To: Design
From: Engineering manager
Subject: Open core control transformer, kick-off

Our panel-building customers need an isolating transformer to feed contactor coils, relays and lamps from the machine's supply. It is an open core-and-coil unit without a case, screwed to the back panel of a locked cabinet. Fuses are fitted elsewhere. We expect to make 10,000 a year.

**Electrical**
- Supply 480 or 600 V, 60 Hz; output 120 or 240 V, 750 VA continuous. The fitter selects the voltages with a screwdriver.
- Output within 5% of nominal from no load to full load.
- With contactors drawing 2,000 VA for a moment, the 120 V output stays above 102 V.
- At most 65 W of heat at full load, in cabinet air up to 40 °C.

**Safety**
- 2.5 kV for one minute between supply, output and earth.
- At least 10 mm of creepage between supply and output windings. A conductor that must pass closer needs its own insulation, good for the test.
- From live terminals to earthed metal, 8 mm through air and 10 mm over surfaces.
- The earth wire has a ring lug for M4. At most 0.1 ohm from there to any exposed frame metal.

**Fitting**
- At most 150 x 150 mm on the panel, 125 mm forward of it, and 9 kg. The panel is usually upright.
- Existing panels have four M6 holes, 116 mm apart one way and 104 to 110 mm the other.
- All screws that the fitter turns are reached from the front. Supply and output wires stay on opposite sides.
- Terminals take bare 18 to 14 AWG wire, or lugs up to 9.4 mm wide for a 4 mm screw, tightened to 1.5 N m. A wire may be pulled forward or lifted with 50 N.
- Leave provision for a fuse adapter and finger guards, which we will design later.

**Design reasoning**

**What the supply, the contactors and the panel ask**

- With 55 W of loss expected, the 480 V input carries (750 + 55) / 480 = 1.68 A. The output gives 6.25 A at 120 V.
- Contactor pull-in is 2,000 / 750 = 2.7 times full load, so the internal voltage drop matters as much as the heat.
- On an upright panel, about 80 N hangs 55 mm out. Over feet 104 mm apart, that pulls 80 x 55 / 104 = 42 N on the upper one. Its 2 mm steel bears that easily: 42 x 17 / (133 x 2² / 6) = 8 N/mm² at the bend, where DC01 yields at 140 or more.

**Iron, copper and the space between them**

1. **A deep stack of EI sheets.** The tongue is 44.4 mm wide, the outer legs half that, and the stack 70.2 mm: 135 sheets of 0.5 mm electrical steel. The iron section is 44.4 x 67.5 = 2,997 mm². At 1.11 V a turn, the flux density is 1.11 / (4.44 x 60 x 0.002997) = 1.39 T. A square stack of 44.4 mm would be shorter, but needs 1.58 times the turns for the same flux density. The 16.1 mm of copper build would become 25 mm, and the window has 20.15 mm.

2. **Windings one over the other.** Side by side, they would be easier to keep apart. Leakage, though, follows a third of both windings' thickness, plus the gap, over the length of the leakage path. Concentric, that is (8.9 + 7.4) / 3 + 0.6 = 6 mm over 50 mm. Side by side, it is about 17 mm over 17 mm, some eight times as much. Leakage reactance would rise from about 1% to 8%, and pull-in would take the output below 102 V.

3. **Turns and wire.** The primary has 540 turns of 0.8 mm wire, tapped at 432 for 480 V. The secondary is two halves of 112 turns, each with two such wires in hand. Idle output is 600 x 112 / 540 = 124.4 V, so the extra 4% is there to be lost under load. Current densities are 1.68 / 0.503 = 3.3 A/mm² and 3.13 / 1.0 = 3.1 A/mm². Every winding has an even number of layers, and the tap ends the eighth, so all leads leave at the top flange.

4. **Taped margins and a full-width barrier.** If both windings ran to the flanges, only the barrier's 0.6 mm edge would part them there. Margins of 6 mm beside the primary and 5 mm beside the secondary make the path 6 + 0.6 + 5 = 11.6 mm. Leads must cross the margins, so each wears a 4 kV glass sleeve from winding to solder joint.

**Terminals the fitter can reach**

5. **Blocks on the bobbin's flanges.** A terminal strip on top of the core would stand 111 + 20.6 = 131.6 mm high, over the 125 mm limit. Two four-bay blocks on the upper flange, supply at one end and output at the other, stay below the core's top and keep leads short. A spare terminal separates the common from the 480 V tap.

6. **Plates that slide in and stay.** Each brass plate has a tongue under a moulded keeper. Lifting its screw with 50 N bends the tongue at the keeper's front edge: 50 x 4.8 / (8 x 1.2² / 6) = 125 N/mm², which rules out annealed strip. Barbs hold the plate against a forward pull, and the screw's tip enters a well below. The bay's barriers take the tightening torque.

7. **Two forked links choose the output.** One across each outer pair gives 120 V; both across the middle pair give 240 V. They slide under slackened screws. Beyond the barriers, two links stay 8.2 mm apart.

**A clamped frame that is not a shorted turn**

8. **Four bolts, earthed along one leg.** Bolts through both outer legs, joined by metal at both faces, would form a closed turn round part of the flux. Sleeves insulate all four bolts in the core. At the far face, a bonding strip joins foot and strap under the two nuts of one leg, and fibre washers isolate the other two. The core is earthed at that face alone, where the sheets are brushed bare.

9. **Feet and straps in 2 mm steel.** Each foot has 8 x 21 mm slots, which follow the variable panel pitch. An M4 stud in the far foot takes the earth lug; a 12 mm socket passes the flange corner by 1 mm. Each strap steps out 2 mm over the terminal block's tab and holds the block on the flange. Holes in its ears take the fuse adapter; studs and grooves on the blocks take finger guards.

**Making 10,000 a year**

- **Core:** stamped from coated strip and laced in 27 layers of five sheets.
- **Bobbin and terminal blocks:** injection moulded in flame-retardant glass-filled PA6 and PBT. Both need draft. The bobbin needs two slides for its winding space, and its slots run out to the edge.
- **Windings, margins, barrier and wrap:** wound on the bobbin, whose corners are rounded for the wire.
- **Feet, straps and bonding strip:** stamped from DC01, tumbled and zinc plated. Holes in the strap's ears lie 1 mm from a bend, so they are drilled afterwards.
- **Terminal plates and links:** stamped from C260 brass and tinned.
- **Liners and label:** die cut from polyester film; the liners' lips are folded hot.
- **Bolt sleeves:** sawn from phenolic tube.
- **Bought:** #10-32 core bolts and nuts, washers, M4 terminal screws with captive wire clamps, earth stud and nut.

**Order of assembly**

1. Wind the primary's margins, primary, barrier, secondary's margins, both halves with film between them, and wrap.
2. Place the window liners and lace the core from alternate ends.
3. Press the plates into the blocks and set these on the flange.
4. Brush the far face, push the straps down into the blocks, and add the feet.
5. Fit sleeves, bolts, fibre washers, bonding strip and nuts; tighten on a flat plate.
6. Hook the leads through the plates' eyes and solder.
7. Mask terminals, stud and soles; varnish and bake.
8. Fit links, terminal screws, earth nut and label; test.

**Check against the brief**

| Target | Verdict |
|---|---|
| 750 VA, voltages selected by screwdriver | Met by taps and links; continuous duty to be tested |
| Output within 5% | Idle met, 124.4 V against 126 V. Loaded to be tested: about 31 W of copper loss is 4.1%, leaving 119 V |
| Above 102 V at 2,000 VA | To be tested; 2.7 x 4.2% impedance leaves about 110 V |
| 65 W of heat | To be tested; 31 W in copper and 6.0 kg x 4 W/kg = 24 W in iron |
| 40 °C air | To be tested; an estimated 80 K rise gives 120 °C |
| 150 x 150 x 125 mm, 9 kg | Met: 135 x 133 x 111 mm, about 8.0 kg |
| Panel holes | Met: the slots are 116 mm apart one way and take 91 to 117 mm the other |
| Front access, wires on opposite sides, M4 earth lug | Met: terminal screws, panel slots and earth stud all face forward, with one block at each end |
| Wires and lugs | Met: bays are 9.6 mm wide for the 9.4 mm lug, and the clamps leave 1.9 mm beside the screw for 14 AWG wire of 1.63 mm |
| 1.5 N m and 50 N | To be tested |
| 10 mm between windings | Met: 11.6 mm; leads pass closer, in sleeves |
| 8 and 10 mm to earth | Met: the shortest way, under a keeper and out beneath the block, is about 16 mm |
| 2.5 kV; 0.1 ohm | To be tested |
| Later accessories | Met: ears, studs and grooves |

Trade-offs I accept, except where marked open:
- The insulation is class 130. At 120 °C average, a 10 K hot spot uses all of it. Open: if the heat test shows more, the insulation must go up to class 155.
- The coil fills 87% of the window's build, so its sides must be blocked flat before lacing.
- Inner core sheets reach earth only through burrs and butt joints. Open: their edges are exposed, so the resistance must be measured across the whole stack. Above 0.1 ohm, the core needs a bonding weld across its sheets.
- The fibre washers sit in the clamping path. At 30 N/mm² on the 88 mm² that bears outside each 7 mm hole, they limit bolt tension to about 2.6 kN; conical washers follow any settling.
- Live terminals are open, so the locked cabinet is the guard until finger guards exist.

design.py (build123d, millimetres) builds the pieces and their assembly, and ends with product, the parts list, where each made piece names the folder of its shop programs. Its other words: bodies: what moves as one, the first standing still; joins: how the copies of a body hold; order: each copy with the way it comes from, and how far; stands: false if it is held, hung or bolted down; mounted: what a wall, door or bench holds; in_place: wound, tied or threaded where it sits; yearly: how many are made in a year; spec: the ratings, loads, sizes and flows of such a product; harnesses: wires and cables with their ends, holds and runs, cut to length.

FILE: design.py
"""Open core-and-coil control transformer, 750 VA, 480/600 V to 120/240 V, 60 Hz."""
from itertools import accumulate, pairwise
from math import cos, radians, sin, tan

from build123d import *


DRAFT = 0.5
SLOPE = tan(radians(DRAFT))
ON = (Align.CENTER, Align.CENTER, Align.MIN)
AHEAD = (Align.MIN, Align.CENTER)

# Core, EI 133: the sheets lie square to x and are laced in packs from alternate ends
LEG = 22.2
CORE_W, CORE_H, WINDOW_H = 6 * LEG, 5 * LEG, 3 * LEG
SHEET_T = 0.5
PACK_T, PACKS = 2.6, 27  # five sheets a pack, at a stacking factor of 0.96
STACK = PACKS * PACK_T
FACE, MID = STACK / 2, CORE_H / 2
BOLT_Y, BOLT_EDGE = (CORE_W - LEG) / 2, LEG / 2
BOLT_HOLE = 7
LABEL_W, LABEL_L, LABEL_T = 31, 110, 0.1

# Window liner: a channel between coil and core
LINER_L = STACK + 4
LINER_T, LINER_R, LINER_LIP = 0.25, 0.5, 21

# Bobbin: an EI bobbin, its bore 0.4 over tongue and stack at the waist and 1 at the mouths
WINDOW_PLAY = 0.5  # lets the joints of the core close
BOBBIN_H = WINDOW_H - 2 * LINER_T - WINDOW_PLAY
LINER_H = BOBBIN_H + 2 * LINER_T
BORE_X, BORE_Y = STACK + 0.4, 2 * LEG + 0.4
TUBE_X, TUBE_Y, TUBE_R, ROOT_R = BORE_X + 3.6, BORE_Y + 3.2, 2, 0.8
FLANGE_X, FLANGE_Y, FLANGE_R, FLANGE_T = 114.6, 87.6, 12, 2.7
SLOTS, SLOT_PITCH, SLOT_W, SLOT_END, FINGER_R = 10, 7.1, 2.2, 48.5, 2
LEAD_SLOT_END, LEAD_SLOT_W = 38.5, 2.6  # the slots that carry leads reach the primary and pass a sleeve
COIL_H = BOBBIN_H - 2 * FLANGE_T
COIL_Z = MID - WINDOW_PLAY / 2
FLANGE_TOP = COIL_Z + BOBBIN_H / 2

# Coil: each layer lies between two faces, given by their build from the tube and the degrees at which their ends bow out.
# The sides in the window are blocked flat, and the build takes 87% of the room there
BUILDS, BOWS = (8.9, 0.6, 3.6, 0.2, 3.6, 0.4), (0, 8, 8, 12, 12, 16, 16)
PRIMARY, BARRIER, INNER, INTERLEAF, OUTER, WRAP = pairwise(zip(accumulate(BUILDS, initial=0), BOWS))
PRIMARY_MARGIN, SECONDARY_MARGIN = 6, 5  # tape at each flange: 11.6 of creepage round the barrier's edge
PRIMARY_H, SECONDARY_H = COIL_H - 2 * PRIMARY_MARGIN, COIL_H - 2 * SECONDARY_MARGIN
WRAP_LAP = 0.2
WRAP_BOW = (16, 18, 21, 26)  # from the bottom up; its top edge stops at the flange and leaves the solder joints open
VA, WATTS_LOST, HZ, PRIMARY_VOLTS, TAP_VOLTS, HALF_VOLTS = 750, 55, 60, 600, 480, 120
WIRE = 0.8  # 0.88 over its enamel
PRIMARY_TURNS, PRIMARY_AMPS = 540, (VA + WATTS_LOST) / TAP_VOLTS  # 1.11 V a turn, 1.39 T
HALF_TURNS, HALF_STRANDS, HALF_AMPS = 112, 2, VA / 2 / HALF_VOLTS  # 4% extra turns

# Leads: every winding has an even number of layers, so that start, tap and finish all lie at the top flange.
# H1 is common, H2 480 V, H3 600 V; the spare terminal keeps H1 and H2 apart. The halves X1-X2 and X3-X4 cross:
# a link over the middle pair gives 240 V, one over each outer pair 120 V. Net, faces, share of the build, terminal
PRIMARY_LEADS = [("H1", PRIMARY, 0.1, 1), ("H2", PRIMARY, 0.75, 3), ("H3", PRIMARY, 0.9, 4)]
SECONDARY_LEADS = [("X1", INNER, 0.25, 5), ("X2", INNER, 0.8, 7), ("X3", OUTER, 0.2, 6), ("X4", OUTER, 0.75, 8)]
LEAD_GAP, LEAD_TURN = 6, 2  # where a lead crosses the margin, and what it takes to turn into its slot and out

# Foot: slots for M6 or 1/4 in panel screws
STEEL_T = 2
FOOT_W, FOOT_H, FOOT_R = 32, 18.5, 1.5
FOOT_DIP, FOOT_DIP_TOP, FOOT_DIP_LOW = 12.5, 40.5, 34
MOUNT_X, MOUNT_Y, MOUNT_L, MOUNT_W = 17, 58, 21, 8
SMALL_HOLE_Y, SMALL_HOLE = 45.5, 4
EARTH_X, EARTH_Y = 25, -44  # the far foot has an M4 self-clinching earth stud, where a socket passes the flanges
BOND_W, BOND_T, BOND_HOLE = 12.7, 0.8, 5.3  # bonding strip between two bolts of the far face

# Strap: heights are measured down from its top edge
STRAP_R, STRAP_CORNER = 1, 1.5
STRAP_Y = CORE_W / 2 - STEEL_T - STRAP_R
STRAP_H, BAR_TOP, BAR_LOW, PAD_TOP_Y, PAD_LOW_Y = 24.5, 6, 14.5, 40, 45.5
EAR_L, EAR_H, EAR_HOLE, EAR_HOLE_X = 10.5, 9, 4, 6
JOGGLE, JOGGLE_Y, JOGGLE_ANGLE = 2, 18, 35

# Terminal block: x from the core's face, z from the bobbin's flange; bays take 9.4 mm lugs
BAYS, BAY_PITCH, BAY_W, WALL = 4, 11.1, 9.6, 1.5
BLOCK_W = BAYS * BAY_PITCH + WALL
BLOCK_REAR, BAY_REAR, BLOCK_FRONT, BLOCK_H, BLOCK_R, SOLE = 4.5, 9.6, 30.3, 20.6, 1.2, 1.5
GROOVE_X, GROOVE_W, GROOVE_H = 8, 1, 2.5
STUD_X, STUD_Z, STUD_D, STUD_H = 17, 17.5, 4, 1.5
RECESS_X, RECESS_DEPTH = 12.5, 0.3
TAB_W, TAB_H, SADDLE = 35, 20.2, CORE_H - BAR_LOW - FLANGE_TOP
TAB_PAD_W = 14
RIB_W, RIB_H, CRUSH = 1.2, 17, 0.1  # the strap's bar wedges between the tab's pad and three crush ribs
DECK, DECK_FRONT, SCREW_X, SOLE_INSET = 6, 25, 21, 0.2
CORING_L, CORING_W, HOLLOW_W, RELIEF_X, RELIEF_L, RELIEF_H = 7, 8.6, 42, 18, 4.5, 3.5
KEEPER_X, KEEPER_L, KEEPER_W, KEEPER_T, KEEPER_H = 12.4, 3.8, 8.4, 2.4, 1.3  # bridge, 0.1 clear over each plate's tongue
CHANNEL_W, CHANNEL_H, WELL_D, WELL_FLOOR = 5.6, 1.5, 4.6, 0.9  # for the plate's collar and the screw's tip
RAMP_W, RAMP = 7, 1.4  # the lead rises here from the flange's slot
BAY_Y = [(k - (BAYS - 1) / 2) * BAY_PITCH for k in range(BAYS)]
LEAD_Y = [(y // SLOT_PITCH + 0.5) * SLOT_PITCH for y in BAY_Y]  # the flange's slot under each bay

PLATE_T, PLATE_W, PLATE_R, PLATE_FLAT = 1.2, 9.2, 1, 4.5
THREAD, COLLAR_H = 4, 1.3  # extruded and tapped
TONGUE_END, TONGUE_W, SHOULDER = BAY_REAR + 0.2 - SCREW_X, KEEPER_W - 0.4, KEEPER_X + KEEPER_L + 0.1 - SCREW_X
BARB_X, BARB_L, BARB_W = KEEPER_X + 2.5 - SCREW_X, 2, KEEPER_W + 0.4  # the barbs cut into the keeper's posts
TAIL_W, TAIL_L, TAIL_ANGLE, EYE_AT, EYE_D = 4.6, 5.8, 60, 3.4, 2  # the lead is hooked through the tail's eye, then soldered
PLATE_HALF = [(TONGUE_END, TONGUE_W / 2), (BARB_X - BARB_L, TONGUE_W / 2), (BARB_X, BARB_W / 2), (BARB_X, TONGUE_W / 2), (SHOULDER, TONGUE_W / 2),
              (SHOULDER, PLATE_W / 2), (PLATE_FLAT - 0.5, PLATE_W / 2), (PLATE_FLAT - 0.5, TAIL_W / 2)]
TAIL = Pos(PLATE_FLAT, 0, -PLATE_R) * Rot(0, TAIL_ANGLE, 0) * Pos(0, 0, PLATE_R)  # its underside, from the end of the bend
# The link's forks slide under slackened screws. It narrows round the barrier's end, so that two links stay 8 apart
LINK_T, FORK_W, FORK_SLOT, LINK_W, LINK_TAPER, LINK_BRIDGE = 0.8, 9, 4.3, 14, 3.5, 2
LINK_GAP = BLOCK_FRONT + 0.2 - SCREW_X
LINK_HALF = [(LINK_GAP + LINK_BRIDGE, LINK_W / 2), (FORK_W / 2 + LINK_TAPER, LINK_W / 2), (FORK_W / 2, (BAY_PITCH + FORK_W) / 2),
             (-FORK_W / 2, (BAY_PITCH + FORK_W) / 2), (-FORK_W / 2, (BAY_PITCH + FORK_SLOT) / 2), (FORK_SLOT / 2, (BAY_PITCH + FORK_SLOT) / 2),
             (FORK_SLOT / 2, (BAY_PITCH - FORK_SLOT) / 2), (-FORK_W / 2, (BAY_PITCH - FORK_SLOT) / 2), (-FORK_W / 2, (BAY_PITCH - FORK_W) / 2),
             (LINK_GAP, (BAY_PITCH - FORK_W) / 2)]

# Fasteners
BOLT_D, BOLT_PITCH, BOLT_L = 4.8, 0.8, 82.5  # #10-32 x 3 1/4 in
BOLT_HEAD = (9.5, 3.4)
NUT_FLATS, NUT_H, FIBRE_WASHER, PLAIN_WASHER = 9.5, 3.2, (BOND_HOLE, BOND_W, BOND_T), (5.6, BOND_W, 1.2)
SCREW_L, SCREW_HEAD, SCREW_NECK = 7, (8, 3.1), 3.3
CLAMP_W, CLAMP_T, CLAMP_H, CLAMP_LIP, CLAMP_BORE = 9, 0.8, 1.2, 0.6, 3.6  # the screw's captive wire clamp
M4_FLATS, M4_NUT_H, EARTH_STUD_L = 7, 3.2, 10
SPRING_WASHER, EARTH_WASHER = (5.3, 11, 1.2), (4.3, 9, 1)  # conical, but drawn flat
CLAMP_X = FACE + STEEL_T
SLEEVE_D, SLEEVE_WALL, SLEEVE_L = 6.4, 0.65, 2 * CLAMP_X - 1.5  # loose and short, so that feet and straps can be set


def make_e_pack():
    with BuildPart() as pack:
        with BuildSketch():
            Rectangle(CORE_W, LEG + WINDOW_H, align=(Align.CENTER, Align.MIN))
            with Locations((0, LEG + WINDOW_H / 2)), GridLocations(3 * LEG, 0, 2, 1):
                Rectangle(LEG, WINDOW_H, mode=Mode.SUBTRACT)
            with Locations((-BOLT_Y, BOLT_EDGE), (BOLT_Y, BOLT_EDGE)):
                Circle(BOLT_HOLE / 2, mode=Mode.SUBTRACT)
        extrude(amount=PACK_T / 2, both=True)
    return pack.part


def make_i_pack():
    with BuildPart() as pack:
        with BuildSketch():
            Rectangle(CORE_W, LEG)
            with Locations((-BOLT_Y, 0), (BOLT_Y, 0)):
                Circle(BOLT_HOLE / 2, mode=Mode.SUBTRACT)
        extrude(amount=PACK_T / 2, both=True)
    return pack.part


def make_bobbin():
    x, y = TUBE_X / 2, TUBE_Y / 2
    with BuildPart() as room:  # half the winding space, drafted toward its slide
        with BuildSketch(Plane.XZ):
            Rectangle(FLANGE_X + 2, COIL_H)
        extrude(amount=FLANGE_Y / 2 + 1, taper=-DRAFT)
        with BuildSketch() as tube:
            Polygon((x, 0), (-x, 0), (y * SLOPE - x, -y), (x - y * SLOPE, -y), align=None)
            fillet(tube.vertices().group_by(Axis.Y)[0], TUBE_R)
        extrude(amount=BOBBIN_H / 2, both=True, mode=Mode.SUBTRACT)
        fillet([e for e in room.edges(Select.NEW) if abs(e.center().Z) > COIL_H / 4], ROOT_R)
    with BuildPart() as bobbin:
        with BuildSketch() as flange:
            Rectangle(FLANGE_X, FLANGE_Y)
            fillet(flange.vertices(), FLANGE_R)
            with GridLocations(FLANGE_X, SLOT_PITCH, 2, SLOTS):
                SlotOverall(FLANGE_X - 2 * SLOT_END, SLOT_W, mode=Mode.SUBTRACT)
            with Locations(*[(0, lead_y) for lead_y in LEAD_Y]), GridLocations(FLANGE_X, 0, 2, 1):
                SlotOverall(FLANGE_X - 2 * LEAD_SLOT_END, LEAD_SLOT_W, mode=Mode.SUBTRACT)
            fillet([v for v in flange.vertices() if abs(v.X) > FLANGE_X / 2 - 1], FINGER_R)
        extrude(amount=BOBBIN_H / 2, both=True)
        add([room.part, room.part.mirror(Plane.XZ)], mode=Mode.SUBTRACT)
        with BuildSketch():
            Rectangle(BORE_X, BORE_Y)
        extrude(amount=BOBBIN_H / 2, both=True, taper=-DRAFT, mode=Mode.SUBTRACT)
    return bobbin.part


def coil_outline(build, bow):
    x, y, r, bow = TUBE_X / 2 - TUBE_R, TUBE_Y / 2 - TUBE_R, TUBE_R + build, radians(bow)
    tip_x, tip_y = x + r * cos(bow), y + r * sin(bow)
    with BuildSketch(mode=Mode.PRIVATE) as outline:
        with BuildLine():
            for s in 1, -1:
                Line((-s * x, s * (y + r)), (s * x, s * (y + r)))
                RadiusArc((s * x, s * (y + r)), (s * tip_x, s * tip_y), r)
                ends = (s * tip_x, s * tip_y), (s * tip_x, -s * tip_y)
                if bow:
                    RadiusArc(*ends, tip_y / sin(bow))
                else:
                    Line(*ends)
                RadiusArc((s * tip_x, -s * tip_y), (s * x, -s * (y + r)), r)
        make_face()
    return outline.sketch


def coil_layer(faces, height):
    with BuildPart() as layer:
        with BuildSketch():
            add(coil_outline(*faces[1]))
            add(coil_outline(*faces[0]), mode=Mode.SUBTRACT)
        extrude(amount=height / 2, both=True)
    return layer.part


def make_primary():
    return coil_layer(PRIMARY, PRIMARY_H)


def make_barrier():
    return coil_layer(BARRIER, COIL_H)


def make_inner_secondary():
    return coil_layer(INNER, SECONDARY_H)


def make_interleaf():
    return coil_layer(INTERLEAF, SECONDARY_H)


def make_outer_secondary():
    return coil_layer(OUTER, SECONDARY_H)


def lead_exit(faces, share, terminal):
    """Where a lead leaves its layer: on the coil's end, under the flange's slot."""
    side, bay = divmod(terminal - 1, BAYS)
    y = LEAD_Y[bay]
    inner, outer = (coil_outline(*face).wire().intersect(Axis((0, y, 0), (1, 0, 0))).vertices().sort_by(Axis.X)[-1].X for face in faces)
    return Vector(inner + share * (outer - inner), y).rotate(Axis.Z, 180 * side)


def margin(faces, height, leads):
    """Tape that is built up against a flange before the winding, whose end turns it holds. The lower ring's gaps let the varnish in."""
    gaps = [lead_exit(*row[1:]) for row in leads]
    with BuildPart() as tape:
        add(coil_layer(faces, height))
        if faces == PRIMARY:  # clears the fillet at the flange's root
            chamfer(tape.faces().sort_by(Axis.Z)[-1].inner_wires()[0].edges(), ROOT_R)
        with BuildSketch(), Locations(*gaps):
            SlotOverall(LEAD_GAP, LEAD_SLOT_W)
        extrude(amount=height, both=True, mode=Mode.SUBTRACT)
    return tape.part


def make_primary_margin():
    return margin(PRIMARY, PRIMARY_MARGIN, PRIMARY_LEADS)


def make_secondary_margin():
    return margin((INNER[0], OUTER[1]), SECONDARY_MARGIN, SECONDARY_LEADS)


def make_wrap():
    # It lies on the coil and is padded toward the leads; each turn laps over the one below. Its creases are left off
    turn, build = COIL_H / (len(WRAP_BOW) - 1), WRAP[1][0]
    with BuildPart() as wrap:
        for k, (below, above) in enumerate(pairwise(WRAP_BOW)):
            z = k * turn - COIL_H / 2
            loft([Pos(0, 0, z) * coil_outline(build + WRAP_LAP, below), Pos(0, 0, z + turn) * coil_outline(build, above)])
        extrude(coil_outline(*WRAP[0]), amount=COIL_H, both=True, mode=Mode.SUBTRACT)
    return wrap.part


def make_liner():
    with BuildPart() as liner:
        with BuildSketch(Plane.YZ):
            RectangleRounded(4 * LINER_LIP, LINER_H, LINER_R + LINER_T, align=(Align.MAX, Align.CENTER))
            offset(amount=-LINER_T, mode=Mode.SUBTRACT)
            Rectangle(2 * LINER_LIP, WINDOW_H, mode=Mode.INTERSECT)
        extrude(amount=LINER_L / 2, both=True)
    return liner.part


def make_foot():
    with BuildPart() as foot:
        with BuildSketch(Plane.XZ) as angle:
            Rectangle(FOOT_W, FOOT_H, align=Align.MIN)
            with Locations((STEEL_T, STEEL_T)):
                Rectangle(FOOT_W, FOOT_H, align=Align.MIN, mode=Mode.SUBTRACT)
            fillet(angle.vertices().sort_by_distance((STEEL_T, STEEL_T, 0))[0], FOOT_R)
            fillet(angle.vertices().sort_by_distance((0, 0, 0))[0], FOOT_R + STEEL_T)
        extrude(amount=CORE_W / 2, both=True)
        with BuildSketch(Plane.YZ):
            Polygon((-FOOT_DIP_LOW, FOOT_DIP), (FOOT_DIP_LOW, FOOT_DIP), (FOOT_DIP_TOP, FOOT_H), (-FOOT_DIP_TOP, FOOT_H), align=None)
            with Locations((-BOLT_Y, BOLT_EDGE), (BOLT_Y, BOLT_EDGE)):
                Circle(BOLT_HOLE / 2)
        extrude(amount=STEEL_T, mode=Mode.SUBTRACT)
        with BuildSketch():
            with Locations((MOUNT_X, -MOUNT_Y), (MOUNT_X, MOUNT_Y)):
                SlotOverall(MOUNT_L, MOUNT_W)
            with Locations((MOUNT_X, -SMALL_HOLE_Y), (MOUNT_X, SMALL_HOLE_Y)):
                Circle(SMALL_HOLE / 2)
        extrude(amount=STEEL_T, mode=Mode.SUBTRACT)
    return foot.part


def make_earth_foot():
    with BuildPart() as foot:
        add(make_foot())
        with Locations((EARTH_X, EARTH_Y)):
            Hole(THREAD / 2)
    return foot.part


def make_bonding_strip():
    with BuildPart() as strip:
        with BuildSketch():
            SlotCenterToCenter(CORE_H - 2 * BOLT_EDGE, BOND_W)
            with GridLocations(CORE_H - 2 * BOLT_EDGE, 0, 2, 1):
                Circle(BOND_HOLE / 2, mode=Mode.SUBTRACT)
        extrude(amount=BOND_T)
    return strip.part


def make_strap():
    middle, radius, end = STEEL_T / 2, STRAP_R + STEEL_T / 2, (CORE_W - STEEL_T) / 2
    top = JOGGLE_Y + radius * tan(radians(JOGGLE_ANGLE / 2))
    half = [(middle + JOGGLE, top), (middle, top + JOGGLE / tan(radians(JOGGLE_ANGLE))), (middle, end), (EAR_L, end)]
    with BuildPart() as strap:
        with BuildSketch():  # the joggle passes over the terminal block's tab
            with BuildLine():
                FilletPolyline(*[(x, -y) for x, y in reversed(half)], *half, radius=radius)
            trace(line_width=STEEL_T)
        extrude(amount=-STRAP_H)
        with BuildSketch(Plane.YZ) as outline:
            half = [(PAD_TOP_Y, -BAR_TOP), (PAD_TOP_Y, 0), (STRAP_Y, 0), (STRAP_Y, EAR_H - STRAP_H), (CORE_W, EAR_H - STRAP_H),
                    (CORE_W, -STRAP_H), (PAD_LOW_Y, -STRAP_H), (PAD_LOW_Y, -BAR_LOW)]
            Polygon(*reversed(half), *[(-y, z) for y, z in half], align=None)
            fillet([v for v in outline.vertices() if abs(v.X) < STRAP_Y - 1 or v.Y > -1], STRAP_R)
            with Locations((-BOLT_Y, -BOLT_EDGE), (BOLT_Y, -BOLT_EDGE)):
                Circle(BOLT_HOLE / 2, mode=Mode.SUBTRACT)
        extrude(amount=EAR_L, mode=Mode.INTERSECT)
        fillet(strap.edges().filter_by(Axis.Y).group_by(Axis.X)[-1], STRAP_CORNER)
        with Locations(Plane.XZ), Locations((EAR_HOLE_X, EAR_H / 2 - STRAP_H)):
            Cylinder(EAR_HOLE / 2, CORE_W, mode=Mode.SUBTRACT)
    return strap.part


def make_terminal_block():
    def bays(x):
        return Locations(*[(x, y) for y in BAY_Y])

    deck = Plane.XY.offset(DECK)
    with BuildPart() as block:
        for gap_from, height in (BAY_REAR, BLOCK_H - DECK), (DECK_FRONT, SOLE - DECK):  # barriers above the deck and below it
            with BuildSketch(deck):
                with Locations((BLOCK_REAR, 0)):
                    Rectangle(BLOCK_FRONT - BLOCK_REAR, BLOCK_W, align=AHEAD)
                with bays(gap_from):
                    Rectangle(BLOCK_FRONT, BAY_W, align=AHEAD, mode=Mode.SUBTRACT)
            extrude(amount=height, taper=DRAFT)
        fillet(block.edges().filter_by(Axis.Y).group_by(Axis.Z)[-1].group_by(Axis.X)[-1], BLOCK_R)
        with BuildSketch(), Locations(((BLOCK_REAR + DECK_FRONT) / 2, 0)):  # sole, on the flange
            Rectangle(DECK_FRONT - BLOCK_REAR - 2 * SOLE_INSET, BLOCK_W - WALL)
        extrude(amount=SOLE)
        with BuildSketch(deck):  # tab and saddle, round the strap
            Rectangle(JOGGLE, TAB_W, align=AHEAD)
        extrude(amount=TAB_H - DECK, taper=DRAFT)
        with BuildSketch(deck), Locations((JOGGLE / 4, 0)):
            Rectangle(3 * JOGGLE / 4 + CRUSH, TAB_PAD_W, align=AHEAD)
        extrude(amount=BLOCK_H - DECK, taper=DRAFT)
        with BuildSketch(deck), Locations((JOGGLE + STEEL_T - CRUSH, 0)), GridLocations(0, BAY_PITCH, 1, BAYS - 1):
            Rectangle(WALL, RIB_W, align=AHEAD)
        extrude(amount=RIB_H - DECK, taper=DRAFT)
        with BuildSketch(deck), Locations((JOGGLE / 2, 0)):
            Rectangle(BLOCK_REAR, TAB_W - 1, align=AHEAD)
        extrude(amount=SADDLE - DECK)
        with BuildSketch(deck):
            Rectangle(BLOCK_REAR + WALL / 2, TAB_W, align=AHEAD)
        extrude(amount=-WALL)
        with BuildSketch(deck), Locations((KEEPER_X, 0)):  # keepers
            Rectangle(KEEPER_L, BLOCK_W - WALL, align=AHEAD)
        extrude(amount=KEEPER_H + KEEPER_T)
        with BuildSketch(Plane.XY.offset(DECK - WALL)), bays(KEEPER_X):
            Rectangle(KEEPER_L, KEEPER_W, align=AHEAD)
        extrude(amount=WALL + KEEPER_H, mode=Mode.SUBTRACT)
        with BuildSketch(deck), bays(DECK_FRONT):  # the collar slides in here; the screw's tip in its well then locks the plate in
            SlotCenterToCenter(2 * (DECK_FRONT - SCREW_X), CHANNEL_W)
        extrude(amount=-CHANNEL_H, mode=Mode.SUBTRACT)
        with BuildSketch(Plane.XY.offset(WELL_FLOOR)), bays(SCREW_X):
            Circle(WELL_D / 2)
        extrude(amount=DECK - CHANNEL_H - WELL_FLOOR, mode=Mode.SUBTRACT)
        with bays(DECK_FRONT):  # ramps
            Box(2 * RAMP * sin(radians(45)), RAMP_W, 2 * RAMP * sin(radians(45)), rotation=(0, 45, 0), mode=Mode.SUBTRACT)
        with BuildSketch(), Locations((RELIEF_X, 0)), GridLocations(0, BAY_PITCH, 1, BAYS - 1):  # coring between the wells
            Rectangle(RELIEF_L, BAY_PITCH - WELL_D - 2 * WALL, align=AHEAD)
        extrude(amount=RELIEF_H, taper=DRAFT, mode=Mode.SUBTRACT)
        with BuildSketch(), bays(BAY_REAR):  # coring under the deck and in the rear wall
            Rectangle(CORING_L, CORING_W, align=AHEAD)
        extrude(amount=DECK - WALL, taper=DRAFT, mode=Mode.SUBTRACT)
        with BuildSketch(), Locations(((BLOCK_REAR + BAY_REAR) / 2, 0)):
            Rectangle(BAY_REAR - BLOCK_REAR - 2 * WALL, HOLLOW_W)
        extrude(amount=BLOCK_H - GROOVE_H - WALL, taper=DRAFT, mode=Mode.SUBTRACT)
        with Locations((GROOVE_X, 0, BLOCK_H - GROOVE_H)):  # groove and studs are for an optional finger guard
            Box(GROOVE_W, BLOCK_W, GROOVE_H, align=ON, mode=Mode.SUBTRACT)
        with Locations((RECESS_X / 2, 0, SADDLE)), GridLocations(0, BLOCK_W, 1, 2):
            Box(RECESS_X, 2 * RECESS_DEPTH, BLOCK_H, align=ON, mode=Mode.SUBTRACT)
        with Locations((STUD_X, 0, STUD_Z)), GridLocations(0, BLOCK_W + STUD_H - WALL / 2, 1, 2):
            Cylinder(STUD_D / 2, STUD_H + WALL / 2, rotation=(90, 0, 0))
        ends = block.edges().filter_by(GeomType.CIRCLE).group_by(Axis.Y)
        fillet(ends[0] + ends[-1], STUD_H / 3)
    return block.part


def make_terminal_plate():
    middle, radius = PLATE_T / 2, PLATE_R + PLATE_T / 2
    corner, tip = PLATE_FLAT + radius * tan(radians(TAIL_ANGLE / 2)), (TAIL * Pos(TAIL_L, 0, middle)).position
    half = [*PLATE_HALF, (tip.X + PLATE_T, TAIL_W / 2)]
    with BuildPart() as plate:
        with BuildSketch(Plane.XZ):
            with BuildLine():
                FilletPolyline((TONGUE_END, middle), (corner, middle), (tip.X, tip.Z), radius=radius)
            trace(line_width=PLATE_T)
        extrude(amount=PLATE_W / 2, both=True)
        with BuildSketch():
            Polygon(*[(x, -y) for x, y in half], *reversed(half), align=None)
        extrude(amount=2 * TAIL_L, both=True, mode=Mode.INTERSECT)
        with BuildSketch():
            Circle((THREAD + PLATE_T) / 2)
        extrude(amount=-COLLAR_H)
        Hole(THREAD / 2)
        with Locations(TAIL * Pos(EYE_AT, 0, middle)):
            Cylinder(EYE_D / 2, 2 * PLATE_T, mode=Mode.SUBTRACT)
    return plate.part


def make_link():
    with BuildPart() as link:
        with BuildSketch() as outline:
            Polygon(*LINK_HALF, *[(x, -y) for x, y in reversed(LINK_HALF)], align=None)
            fillet(outline.vertices(), LINK_T)
        extrude(amount=LINK_T)
    return link.part


def make_label():
    with BuildPart() as label:
        Box(LABEL_W, LABEL_L, LABEL_T, align=ON)
    return label.part


def ring(bore, outside, height):
    with BuildPart() as part:
        Cylinder(outside / 2, height, align=ON)
        Hole(bore / 2)
    return part.part


def make_bolt_sleeve():
    return ring(SLEEVE_D - 2 * SLEEVE_WALL, SLEEVE_D, SLEEVE_L)


def pan_screw(d, length, head_d, head_h):
    with BuildPart() as screw:
        Cylinder(head_d / 2, head_h, align=ON)
        fillet(screw.edges().sort_by(Axis.Z)[-1], 0.55 * head_h)
        with BuildSketch():
            Circle(d / 2)
        extrude(amount=-length)
        chamfer(screw.edges().sort_by(Axis.Z)[0], 0.12 * d)
        for plane in Plane.XZ, Plane.YZ:
            with BuildSketch(plane):
                Polygon((-d / 2, head_h), (-d / 8, head_h - d / 2), (d / 8, head_h - d / 2), (d / 2, head_h), align=None)
            extrude(amount=d / 10, both=True, mode=Mode.SUBTRACT)
    return screw.part


def make_terminal_screw():
    # Its thread is rolled after the clamp has gone on, and keeps it on the neck
    with BuildPart() as screw:
        add(pan_screw(THREAD, SCREW_L, *SCREW_HEAD))
        with Locations((0, 0, -CLAMP_H)):
            add(ring(SCREW_NECK, 2 * THREAD, CLAMP_H), mode=Mode.SUBTRACT)
    return screw.part


def make_terminal_washer():
    # Two turned-down lips keep a bare wire beside the screw
    with BuildPart() as clamp:
        Box(CLAMP_W, CLAMP_W, CLAMP_H, align=ON)
        Box(CLAMP_W, CLAMP_W - 2 * CLAMP_LIP, CLAMP_H - CLAMP_T, align=ON, mode=Mode.SUBTRACT)
        fillet(clamp.edges().filter_by(Axis.X).group_by(Axis.Z)[-1], CLAMP_T)
        Hole(CLAMP_BORE / 2)
    return clamp.part


def make_earth_stud():
    # Its flush head is left off
    with BuildPart() as stud:
        Cylinder(THREAD / 2, EARTH_STUD_L, align=ON)
        chamfer(stud.edges().sort_by(Axis.Z)[-1], 0.12 * THREAD)
    return stud.part


def hex_nut(d, flats, height):
    with BuildPart() as nut:
        with BuildSketch():
            RegularPolygon(flats / 2, 6, major_radius=False)
            Circle(d / 2, mode=Mode.SUBTRACT)
        extrude(amount=height)
    return nut.part


# Places: the primary's terminals are on +x, the secondary's on -x
SIDES = [Rot(0, 0, 0), Rot(0, 0, 180)]
COIL = Pos(0, 0, COIL_Z)
LAYERS = [Pos((k + 0.5) * PACK_T - FACE, 0, MID) * Rot(180 * (k % 2), 0, 0) * Plane.YZ.location for k in range(PACKS)]
BOLTS = [Pos(0, y, z) * Rot(0, 90, 0) for z in (BOLT_EDGE, CORE_H - BOLT_EDGE) for y in (-BOLT_Y, BOLT_Y)]
TERMINALS = [side * Pos(FACE + SCREW_X, y, FLANGE_TOP + DECK) for side in SIDES for y in BAY_Y]
LINKED = (5, 6)  # both links lie on the secondary's middle pair: series, 240 V
SEATS = [place * Pos(0, 0, PLATE_T + 2 * LINK_T * (k in LINKED)) for k, place in enumerate(TERMINALS)]
MARGINS = [COIL * Rot(flip, 0, 0) * Pos(0, 0, COIL_H / 2) for flip in (0, 180)]
# Earth: stud, far foot, bonding strip, far strap; the strip's two bolts carry it on to the near foot and strap. They stand
# on one leg and the other two have fibre washers, so the frame makes no shorted turn. The core is earthed at its far face
EARTH = SIDES[1] * Pos(FACE + EARTH_X, EARTH_Y, 0)
NUT_SIDE = [place * Rot(180, 0, 0) * Pos(0, 0, CLAMP_X) for place in BOLTS]
BOND = Pos(0, BOLT_Y, MID) * Rot(0, -90, 0) * Pos(0, 0, CLAMP_X)

if __name__ == "__main__":
    e_pack, i_pack, liner, strap = make_e_pack(), make_i_pack(), make_liner(), make_strap()
    block, plate, link, sleeve = make_terminal_block(), make_terminal_plate(), make_link(), make_bolt_sleeve()
    bolt, nut, screw, clamp = pan_screw(BOLT_D, BOLT_L, *BOLT_HEAD), hex_nut(BOLT_D, NUT_FLATS, NUT_H), make_terminal_screw(), make_terminal_washer()
    spring_washer, fibre_washer, plain_washer = ring(*SPRING_WASHER), ring(*FIBRE_WASHER), ring(*PLAIN_WASHER)
    primary_margin, secondary_margin = make_primary_margin(), make_secondary_margin()
    assembly = Compound(children=[
        COIL * make_bobbin(),  # Bobbin-1
        *[place * Pos(0, 0, -PRIMARY_MARGIN / 2) * primary_margin for place in MARGINS],  # Primary margin
        COIL * make_primary(),  # Primary winding-1
        COIL * make_barrier(),  # Barrier-1
        *[place * Pos(0, 0, -SECONDARY_MARGIN / 2) * secondary_margin for place in MARGINS],  # Secondary margin
        COIL * make_inner_secondary(),  # Inner secondary winding-1
        COIL * make_interleaf(),  # Interleaf-1
        COIL * make_outer_secondary(),  # Outer secondary winding-1
        COIL * make_wrap(),  # Wrap-1
        *[side * Pos(0, 2 * LEG, COIL_Z) * liner for side in SIDES],  # Window liner
        *[layer * Pos(0, -MID) * e_pack for layer in LAYERS],  # E lamination pack
        *[layer * Pos(0, MID - LEG / 2) * i_pack for layer in LAYERS],  # I lamination pack
        Pos(FACE, 0, 0) * make_foot(),  # Foot-1
        SIDES[1] * Pos(FACE, 0, 0) * make_earth_foot(),  # Earth foot-1
        *[side * Pos(FACE, 0, CORE_H) * strap for side in SIDES],  # Strap
        *[place * Pos(0, 0, -SLEEVE_L / 2) * sleeve for place in BOLTS],  # Bolt sleeve
        *[place * Pos(0, 0, CLAMP_X) * spring_washer for place in BOLTS],  # Spring washer
        *[place * Pos(0, 0, CLAMP_X + SPRING_WASHER[2]) * bolt for place in BOLTS],  # Core bolt
        *[place * fibre_washer for place in NUT_SIDE[::2]],  # Fibre washer
        BOND * make_bonding_strip(),  # Bonding strip-1
        *[place * Pos(0, 0, FIBRE_WASHER[2]) * plain_washer for place in NUT_SIDE],  # Plain washer
        *[place * Pos(0, 0, FIBRE_WASHER[2] + PLAIN_WASHER[2]) * nut for place in NUT_SIDE],  # Nut
        *[side * Pos(FACE, 0, FLANGE_TOP) * block for side in SIDES],  # Terminal block
        *[place * plate for place in TERMINALS],  # Terminal plate
        *[SIDES[1] * Pos(FACE + SCREW_X, 0, FLANGE_TOP + DECK + PLATE_T + k * LINK_T) * link for k in range(2)],  # Link
        *[seat * clamp for seat in SEATS],  # Terminal washer
        *[seat * Pos(0, 0, CLAMP_H) * screw for seat in SEATS],  # Terminal screw
        EARTH * make_earth_stud(),  # Earth stud-1
        EARTH * Pos(0, 0, STEEL_T) * ring(*EARTH_WASHER),  # Earth washer-1
        EARTH * Pos(0, 0, STEEL_T + EARTH_WASHER[2]) * hex_nut(THREAD, M4_FLATS, M4_NUT_H),  # Earth nut-1
        Pos(0, 0, CORE_H) * make_label(),  # Label-1
    ])


def copies(piece, first, last, step=1):
    return [f"{piece}-{n}" for n in range(first, last + 1, step)]


def put(names, way, travel):
    return {"put": names, "from": way, "travel": travel}


def lead(net, faces, share, terminal):
    """A sleeved end of a winding: up through the margin, along a slot of the flange, and up into the eye of its plate's tail."""
    winding, height, wire = {PRIMARY: ("Primary", PRIMARY_H, THIN), INNER: ("Inner secondary", SECONDARY_H, THICK),
                             OUTER: ("Outer secondary", SECONDARY_H, THICK)}[faces]
    x, y, _ = lead_exit(faces, share, terminal)
    s, (lean, length) = x / abs(x), LEAD_RUNS[net]
    eye = (TERMINALS[terminal - 1] * TAIL * Pos(EYE_AT, 0, 0)).position
    ends = {"coil": {"on": f"{winding} winding-1", "by": "lead", "at": [x, y, COIL_Z + height / 2], "out": [s * tan(radians(lean)), 0, 1]},
            "eye": {"on": f"Terminal plate-{terminal}", "by": "solder", "at": list(eye), "out": [-s, 0, -1]}}
    slot = [[s * at, y, FLANGE_TOP - FLANGE_T / 2] for at in (abs(x) + LEAD_TURN, FLANGE_X / 2 + LEAD_TURN)]
    return {"name": f"Lead {net}", "after": "Nut-4", "ends": ends, "wires": [[net, "coil.1", "eye.1", *wire]],
            "runs": [{"via": ["coil", length, *slot, "eye"], "cover": "sleeve"}]}


# Enamelled wire in a 4 kV glass sleeve, from the winding to the solder joint.
THIN, THICK = ("AWG20 enamelled brown", PRIMARY_AMPS), ("AWG17 enamelled brown", HALF_AMPS)
# Degrees at which each lead leans outward as it leaves its winding, and its free length
LEAD_RUNS = {"H1": (15, 31), "H2": (0, 25), "H3": (-15, 28), "X1": (0, 20), "X2": (-10, 17), "X3": (-25, 16), "X4": (-30, 15)}

UP, DOWN, FRONT, BACK = [0, 0, 1], [0, 0, -1], [1, 0, 0], [-1, 0, 0]
WOUND = ["Bobbin-1", "Primary winding-1", "Barrier-1", "Inner secondary winding-1", "Interleaf-1", "Outer secondary winding-1", "Wrap-1"]
PRIMARY_TAPES, SECONDARY_TAPES = copies("Primary margin", 1, 2), copies("Secondary margin", 1, 2)
SEMS = f"terminal screw M{THREAD}x{SCREW_L} with captive square wire clamp (SEMS)"

product = {
    "name": "Open core control transformer, 750 VA",
    "yearly": 10000,
    "pieces": {
        "Bobbin": {"folder": "bobbin", "material": "PA6-GF30 V0", "finish": "#e4c88e plastic"},
        "Primary winding": {"folder": "primary", "material": "copper winding", "finish": "copper"},
        "Primary margin": {"folder": "primary_margin", "material": "insulation winding", "finish": "#e8dfc0 plastic"},
        "Secondary margin": {"folder": "secondary_margin", "material": "insulation winding", "finish": "#e8dfc0 plastic"},
        "Barrier": {"folder": "barrier", "material": "insulation winding", "finish": "#e8dfc0 plastic"},
        "Inner secondary winding": {"folder": "inner_secondary", "material": "copper winding", "finish": "copper"},
        "Interleaf": {"folder": "interleaf", "material": "insulation winding", "finish": "#e8dfc0 plastic"},
        "Outer secondary winding": {"folder": "outer_secondary", "material": "copper winding", "finish": "copper"},
        "Wrap": {"folder": "wrap", "material": "insulation winding", "finish": "#16161a plastic"},
        "Window liner": {"folder": "liner", "material": "polyester film", "finish": "black plastic"},
        "E lamination pack": {"folder": "e_pack", "material": "electrical steel M400-50A", "finish": "#5c5c64 varnish"},
        "I lamination pack": {"folder": "i_pack", "material": "electrical steel M400-50A", "finish": "#5c5c64 varnish"},
        "Foot": {"folder": "foot", "material": "steel DC01", "finish": "zinc steel"},
        "Earth foot": {"folder": "earth_foot", "material": "steel DC01", "finish": "zinc steel"},
        "Bonding strip": {"folder": "bonding_strip", "material": "steel DC01", "finish": "zinc steel"},
        "Strap": {"folder": "strap", "material": "steel DC01", "finish": "zinc steel"},
        "Bolt sleeve": {"folder": "bolt_sleeve", "material": "phenolic laminate", "finish": "brown plastic"},
        "Terminal block": {"folder": "terminal_block", "material": "PBT-GF30 V0", "finish": "#26272a plastic"},
        "Terminal plate": {"folder": "terminal_plate", "material": "brass C260", "finish": "tin"},
        "Link": {"folder": "link", "material": "brass C260", "finish": "tin"},
        "Label": {"folder": "label", "material": "polyester film", "finish": "white plastic"},
        "Core bolt": {"bought": "cross-recessed pan head machine screw #10-32 x 3 1/4 in", "material": "steel", "finish": "zinc steel", "grams": 12,
                      "threads": [{"male": True, "d": BOLT_D, "pitch": BOLT_PITCH, "from": [0, 0, 0], "to": [0, 0, -BOLT_L]}]},
        "Nut": {"bought": "hexagon machine screw nut #10-32", "material": "steel", "finish": "zinc steel", "grams": 1.5,
                "threads": [{"male": False, "d": BOLT_D, "pitch": BOLT_PITCH, "from": [0, 0, 0], "to": [0, 0, NUT_H]}]},
        "Spring washer": {"bought": "conical spring washer DIN 6796 M5", "material": "spring steel", "finish": "zinc steel", "grams": 0.7},
        "Fibre washer": {"bought": "fibre washer 5.3 x 12.7 x 0.8", "material": "vulcanised fibre", "finish": "#8a3b2a plastic", "grams": 0.1},
        "Plain washer": {"bought": "plain washer SAE #10, 5.6 x 12.7 x 1.2", "material": "steel", "finish": "zinc steel", "grams": 1},
        "Terminal screw": {"bought": SEMS, "material": "steel", "finish": "zinc steel", "grams": 1.6,
                           "threads": [{"male": True, "d": THREAD, "pitch": 0.7, "from": [0, 0, -CLAMP_H], "to": [0, 0, -SCREW_L]}]},
        "Terminal washer": {"bought": SEMS, "material": "steel", "finish": "zinc steel", "grams": 0.5},
        "Earth washer": {"bought": "conical spring washer DIN 6796 M4", "material": "spring steel", "finish": "zinc steel", "grams": 0.4},
        "Earth nut": {"bought": f"ISO4032 M{THREAD}", "finish": "zinc steel"},
        "Earth stud": {"bought": f"STUD M{THREAD}x{EARTH_STUD_L}", "finish": "zinc steel"},
    },
    "bodies": {"transformer": []},
    "joins": [
        *[[under, over, "glue"] for under, over in pairwise(WOUND)],
        *[[name, "Barrier-1", "glue"] for name in PRIMARY_TAPES + SECONDARY_TAPES],
        *[[name, "Bobbin-1", "glue"] for name in copies("Window liner", 1, 2) + copies("Terminal block", 1, 2)],
        *[[name, f"E lamination pack-{PACKS // 2}", "glue"] for name in copies("Window liner", 1, 2)],
        *[[name, f"Terminal block-{k // BAYS + 1}", "press"] for k, name in enumerate(copies("Terminal plate", 1, 2 * BAYS))],
        ["Earth stud-1", "Earth foot-1", "press"],  # clinched
        ["Label-1", f"I lamination pack-{PACKS // 2}", "glue"],  # it sticks to every pack under it
    ],
    "order": [
        {"put": WOUND[:1]},
        *[{"put": [name], "in_place": "wound"} for name in PRIMARY_TAPES + WOUND[1:3] + SECONDARY_TAPES + WOUND[3:]],
        put(["Window liner-1"], [0, 1, 0], 30),
        put(["Window liner-2"], [0, -1, 0], 30),
        # The stacker laces the packs one by one, from each end in turn
        put(copies("E lamination pack", 1, PACKS, 2), DOWN, 100),
        put(copies("E lamination pack", 2, PACKS, 2), UP, 100),
        put(copies("I lamination pack", 1, PACKS, 2), UP, 30),
        put(copies("I lamination pack", 2, PACKS, 2), DOWN, 30),
        {"group": "primary block", "steps": [{"put": ["Terminal block-1"]}, put(copies("Terminal plate", 1, BAYS), FRONT, 25)]},
        put(["@primary block"], FRONT, 40),
        {"group": "secondary block", "steps": [{"put": ["Terminal block-2"]}, put(copies("Terminal plate", BAYS + 1, 2 * BAYS), BACK, 25)]},
        put(["@secondary block"], BACK, 40),
        # The far face's sheets are brushed bare where strap and foot will bear; all earth joints are made before the varnish
        put(copies("Strap", 1, 2), UP, 30),
        put(["Foot-1"], FRONT, 30),
        {"group": "earthed foot", "steps": [{"put": ["Earth foot-1"]}, put(["Earth stud-1"], DOWN, 15)]},
        put(["@earthed foot"], BACK, 30),
        put(copies("Bolt sleeve", 1, 4), FRONT, 80),
        put(copies("Spring washer", 1, 4), FRONT, 15),
        put(copies("Core bolt", 1, 4), FRONT, 95),
        put([*copies("Fibre washer", 1, 2), "Bonding strip-1"], BACK, 15),
        put(copies("Plain washer", 1, 4), BACK, 15),
        put(copies("Nut", 1, 4), BACK, 15),
        # The leads are hooked and soldered from the front, and the unit is varnished with terminals, earth stud and soles masked
        put(["Link-1"], BACK, 20),
        put(["Link-2"], BACK, 20),
        *[put([f"Terminal screw-{n}", f"Terminal washer-{n}"], UP, 25) for n in range(1, 2 * BAYS + 1)],
        put(["Earth washer-1"], UP, 15),
        put(["Earth nut-1"], UP, 15),
        put(["Label-1"], UP, 10),
    ],
    "harnesses": [lead(*row) for row in PRIMARY_LEADS + SECONDARY_LEADS],
    "spec": {"volts": PRIMARY_VOLTS, "amps": 2 * HALF_AMPS, "hz": HZ, "watts": VA, "watts_lost": WATTS_LOST, "ka": 0.2, "cooling": "AN", "ip": 0,
             "size": [135, CORE_W, CORE_H], "grams": 8000,
             # A wire pulled forward and lifted, the screwdriver's push, and its own weight on an upright panel
             "loads": [{"on": "Terminal plate-1", "newtons": 50, "way": FRONT}, {"on": "Terminal screw-4", "newtons": 50, "way": UP},
                       {"on": "Terminal screw-3", "newtons": 80, "way": DOWN}, {"on": f"E lamination pack-{PACKS // 2}", "newtons": 80, "way": FRONT}],
             "mates": [[f"E lamination pack-{PACKS}", "EI core 133"], ["Bobbin-1", "EI bobbin 133"], ["Foot-1", f"holes {2 * MOUNT_Y}"],
                       ["Earth foot-1", f"holes {2 * MOUNT_Y}"], ["Terminal plate-1", "M4"], ["Terminal plate-5", "M4"], ["Earth stud-1", "M4"]]},
    "stands": False,  # screwed to a panel in use
    "mounted": ["Foot-1", "Earth foot-1"],
}
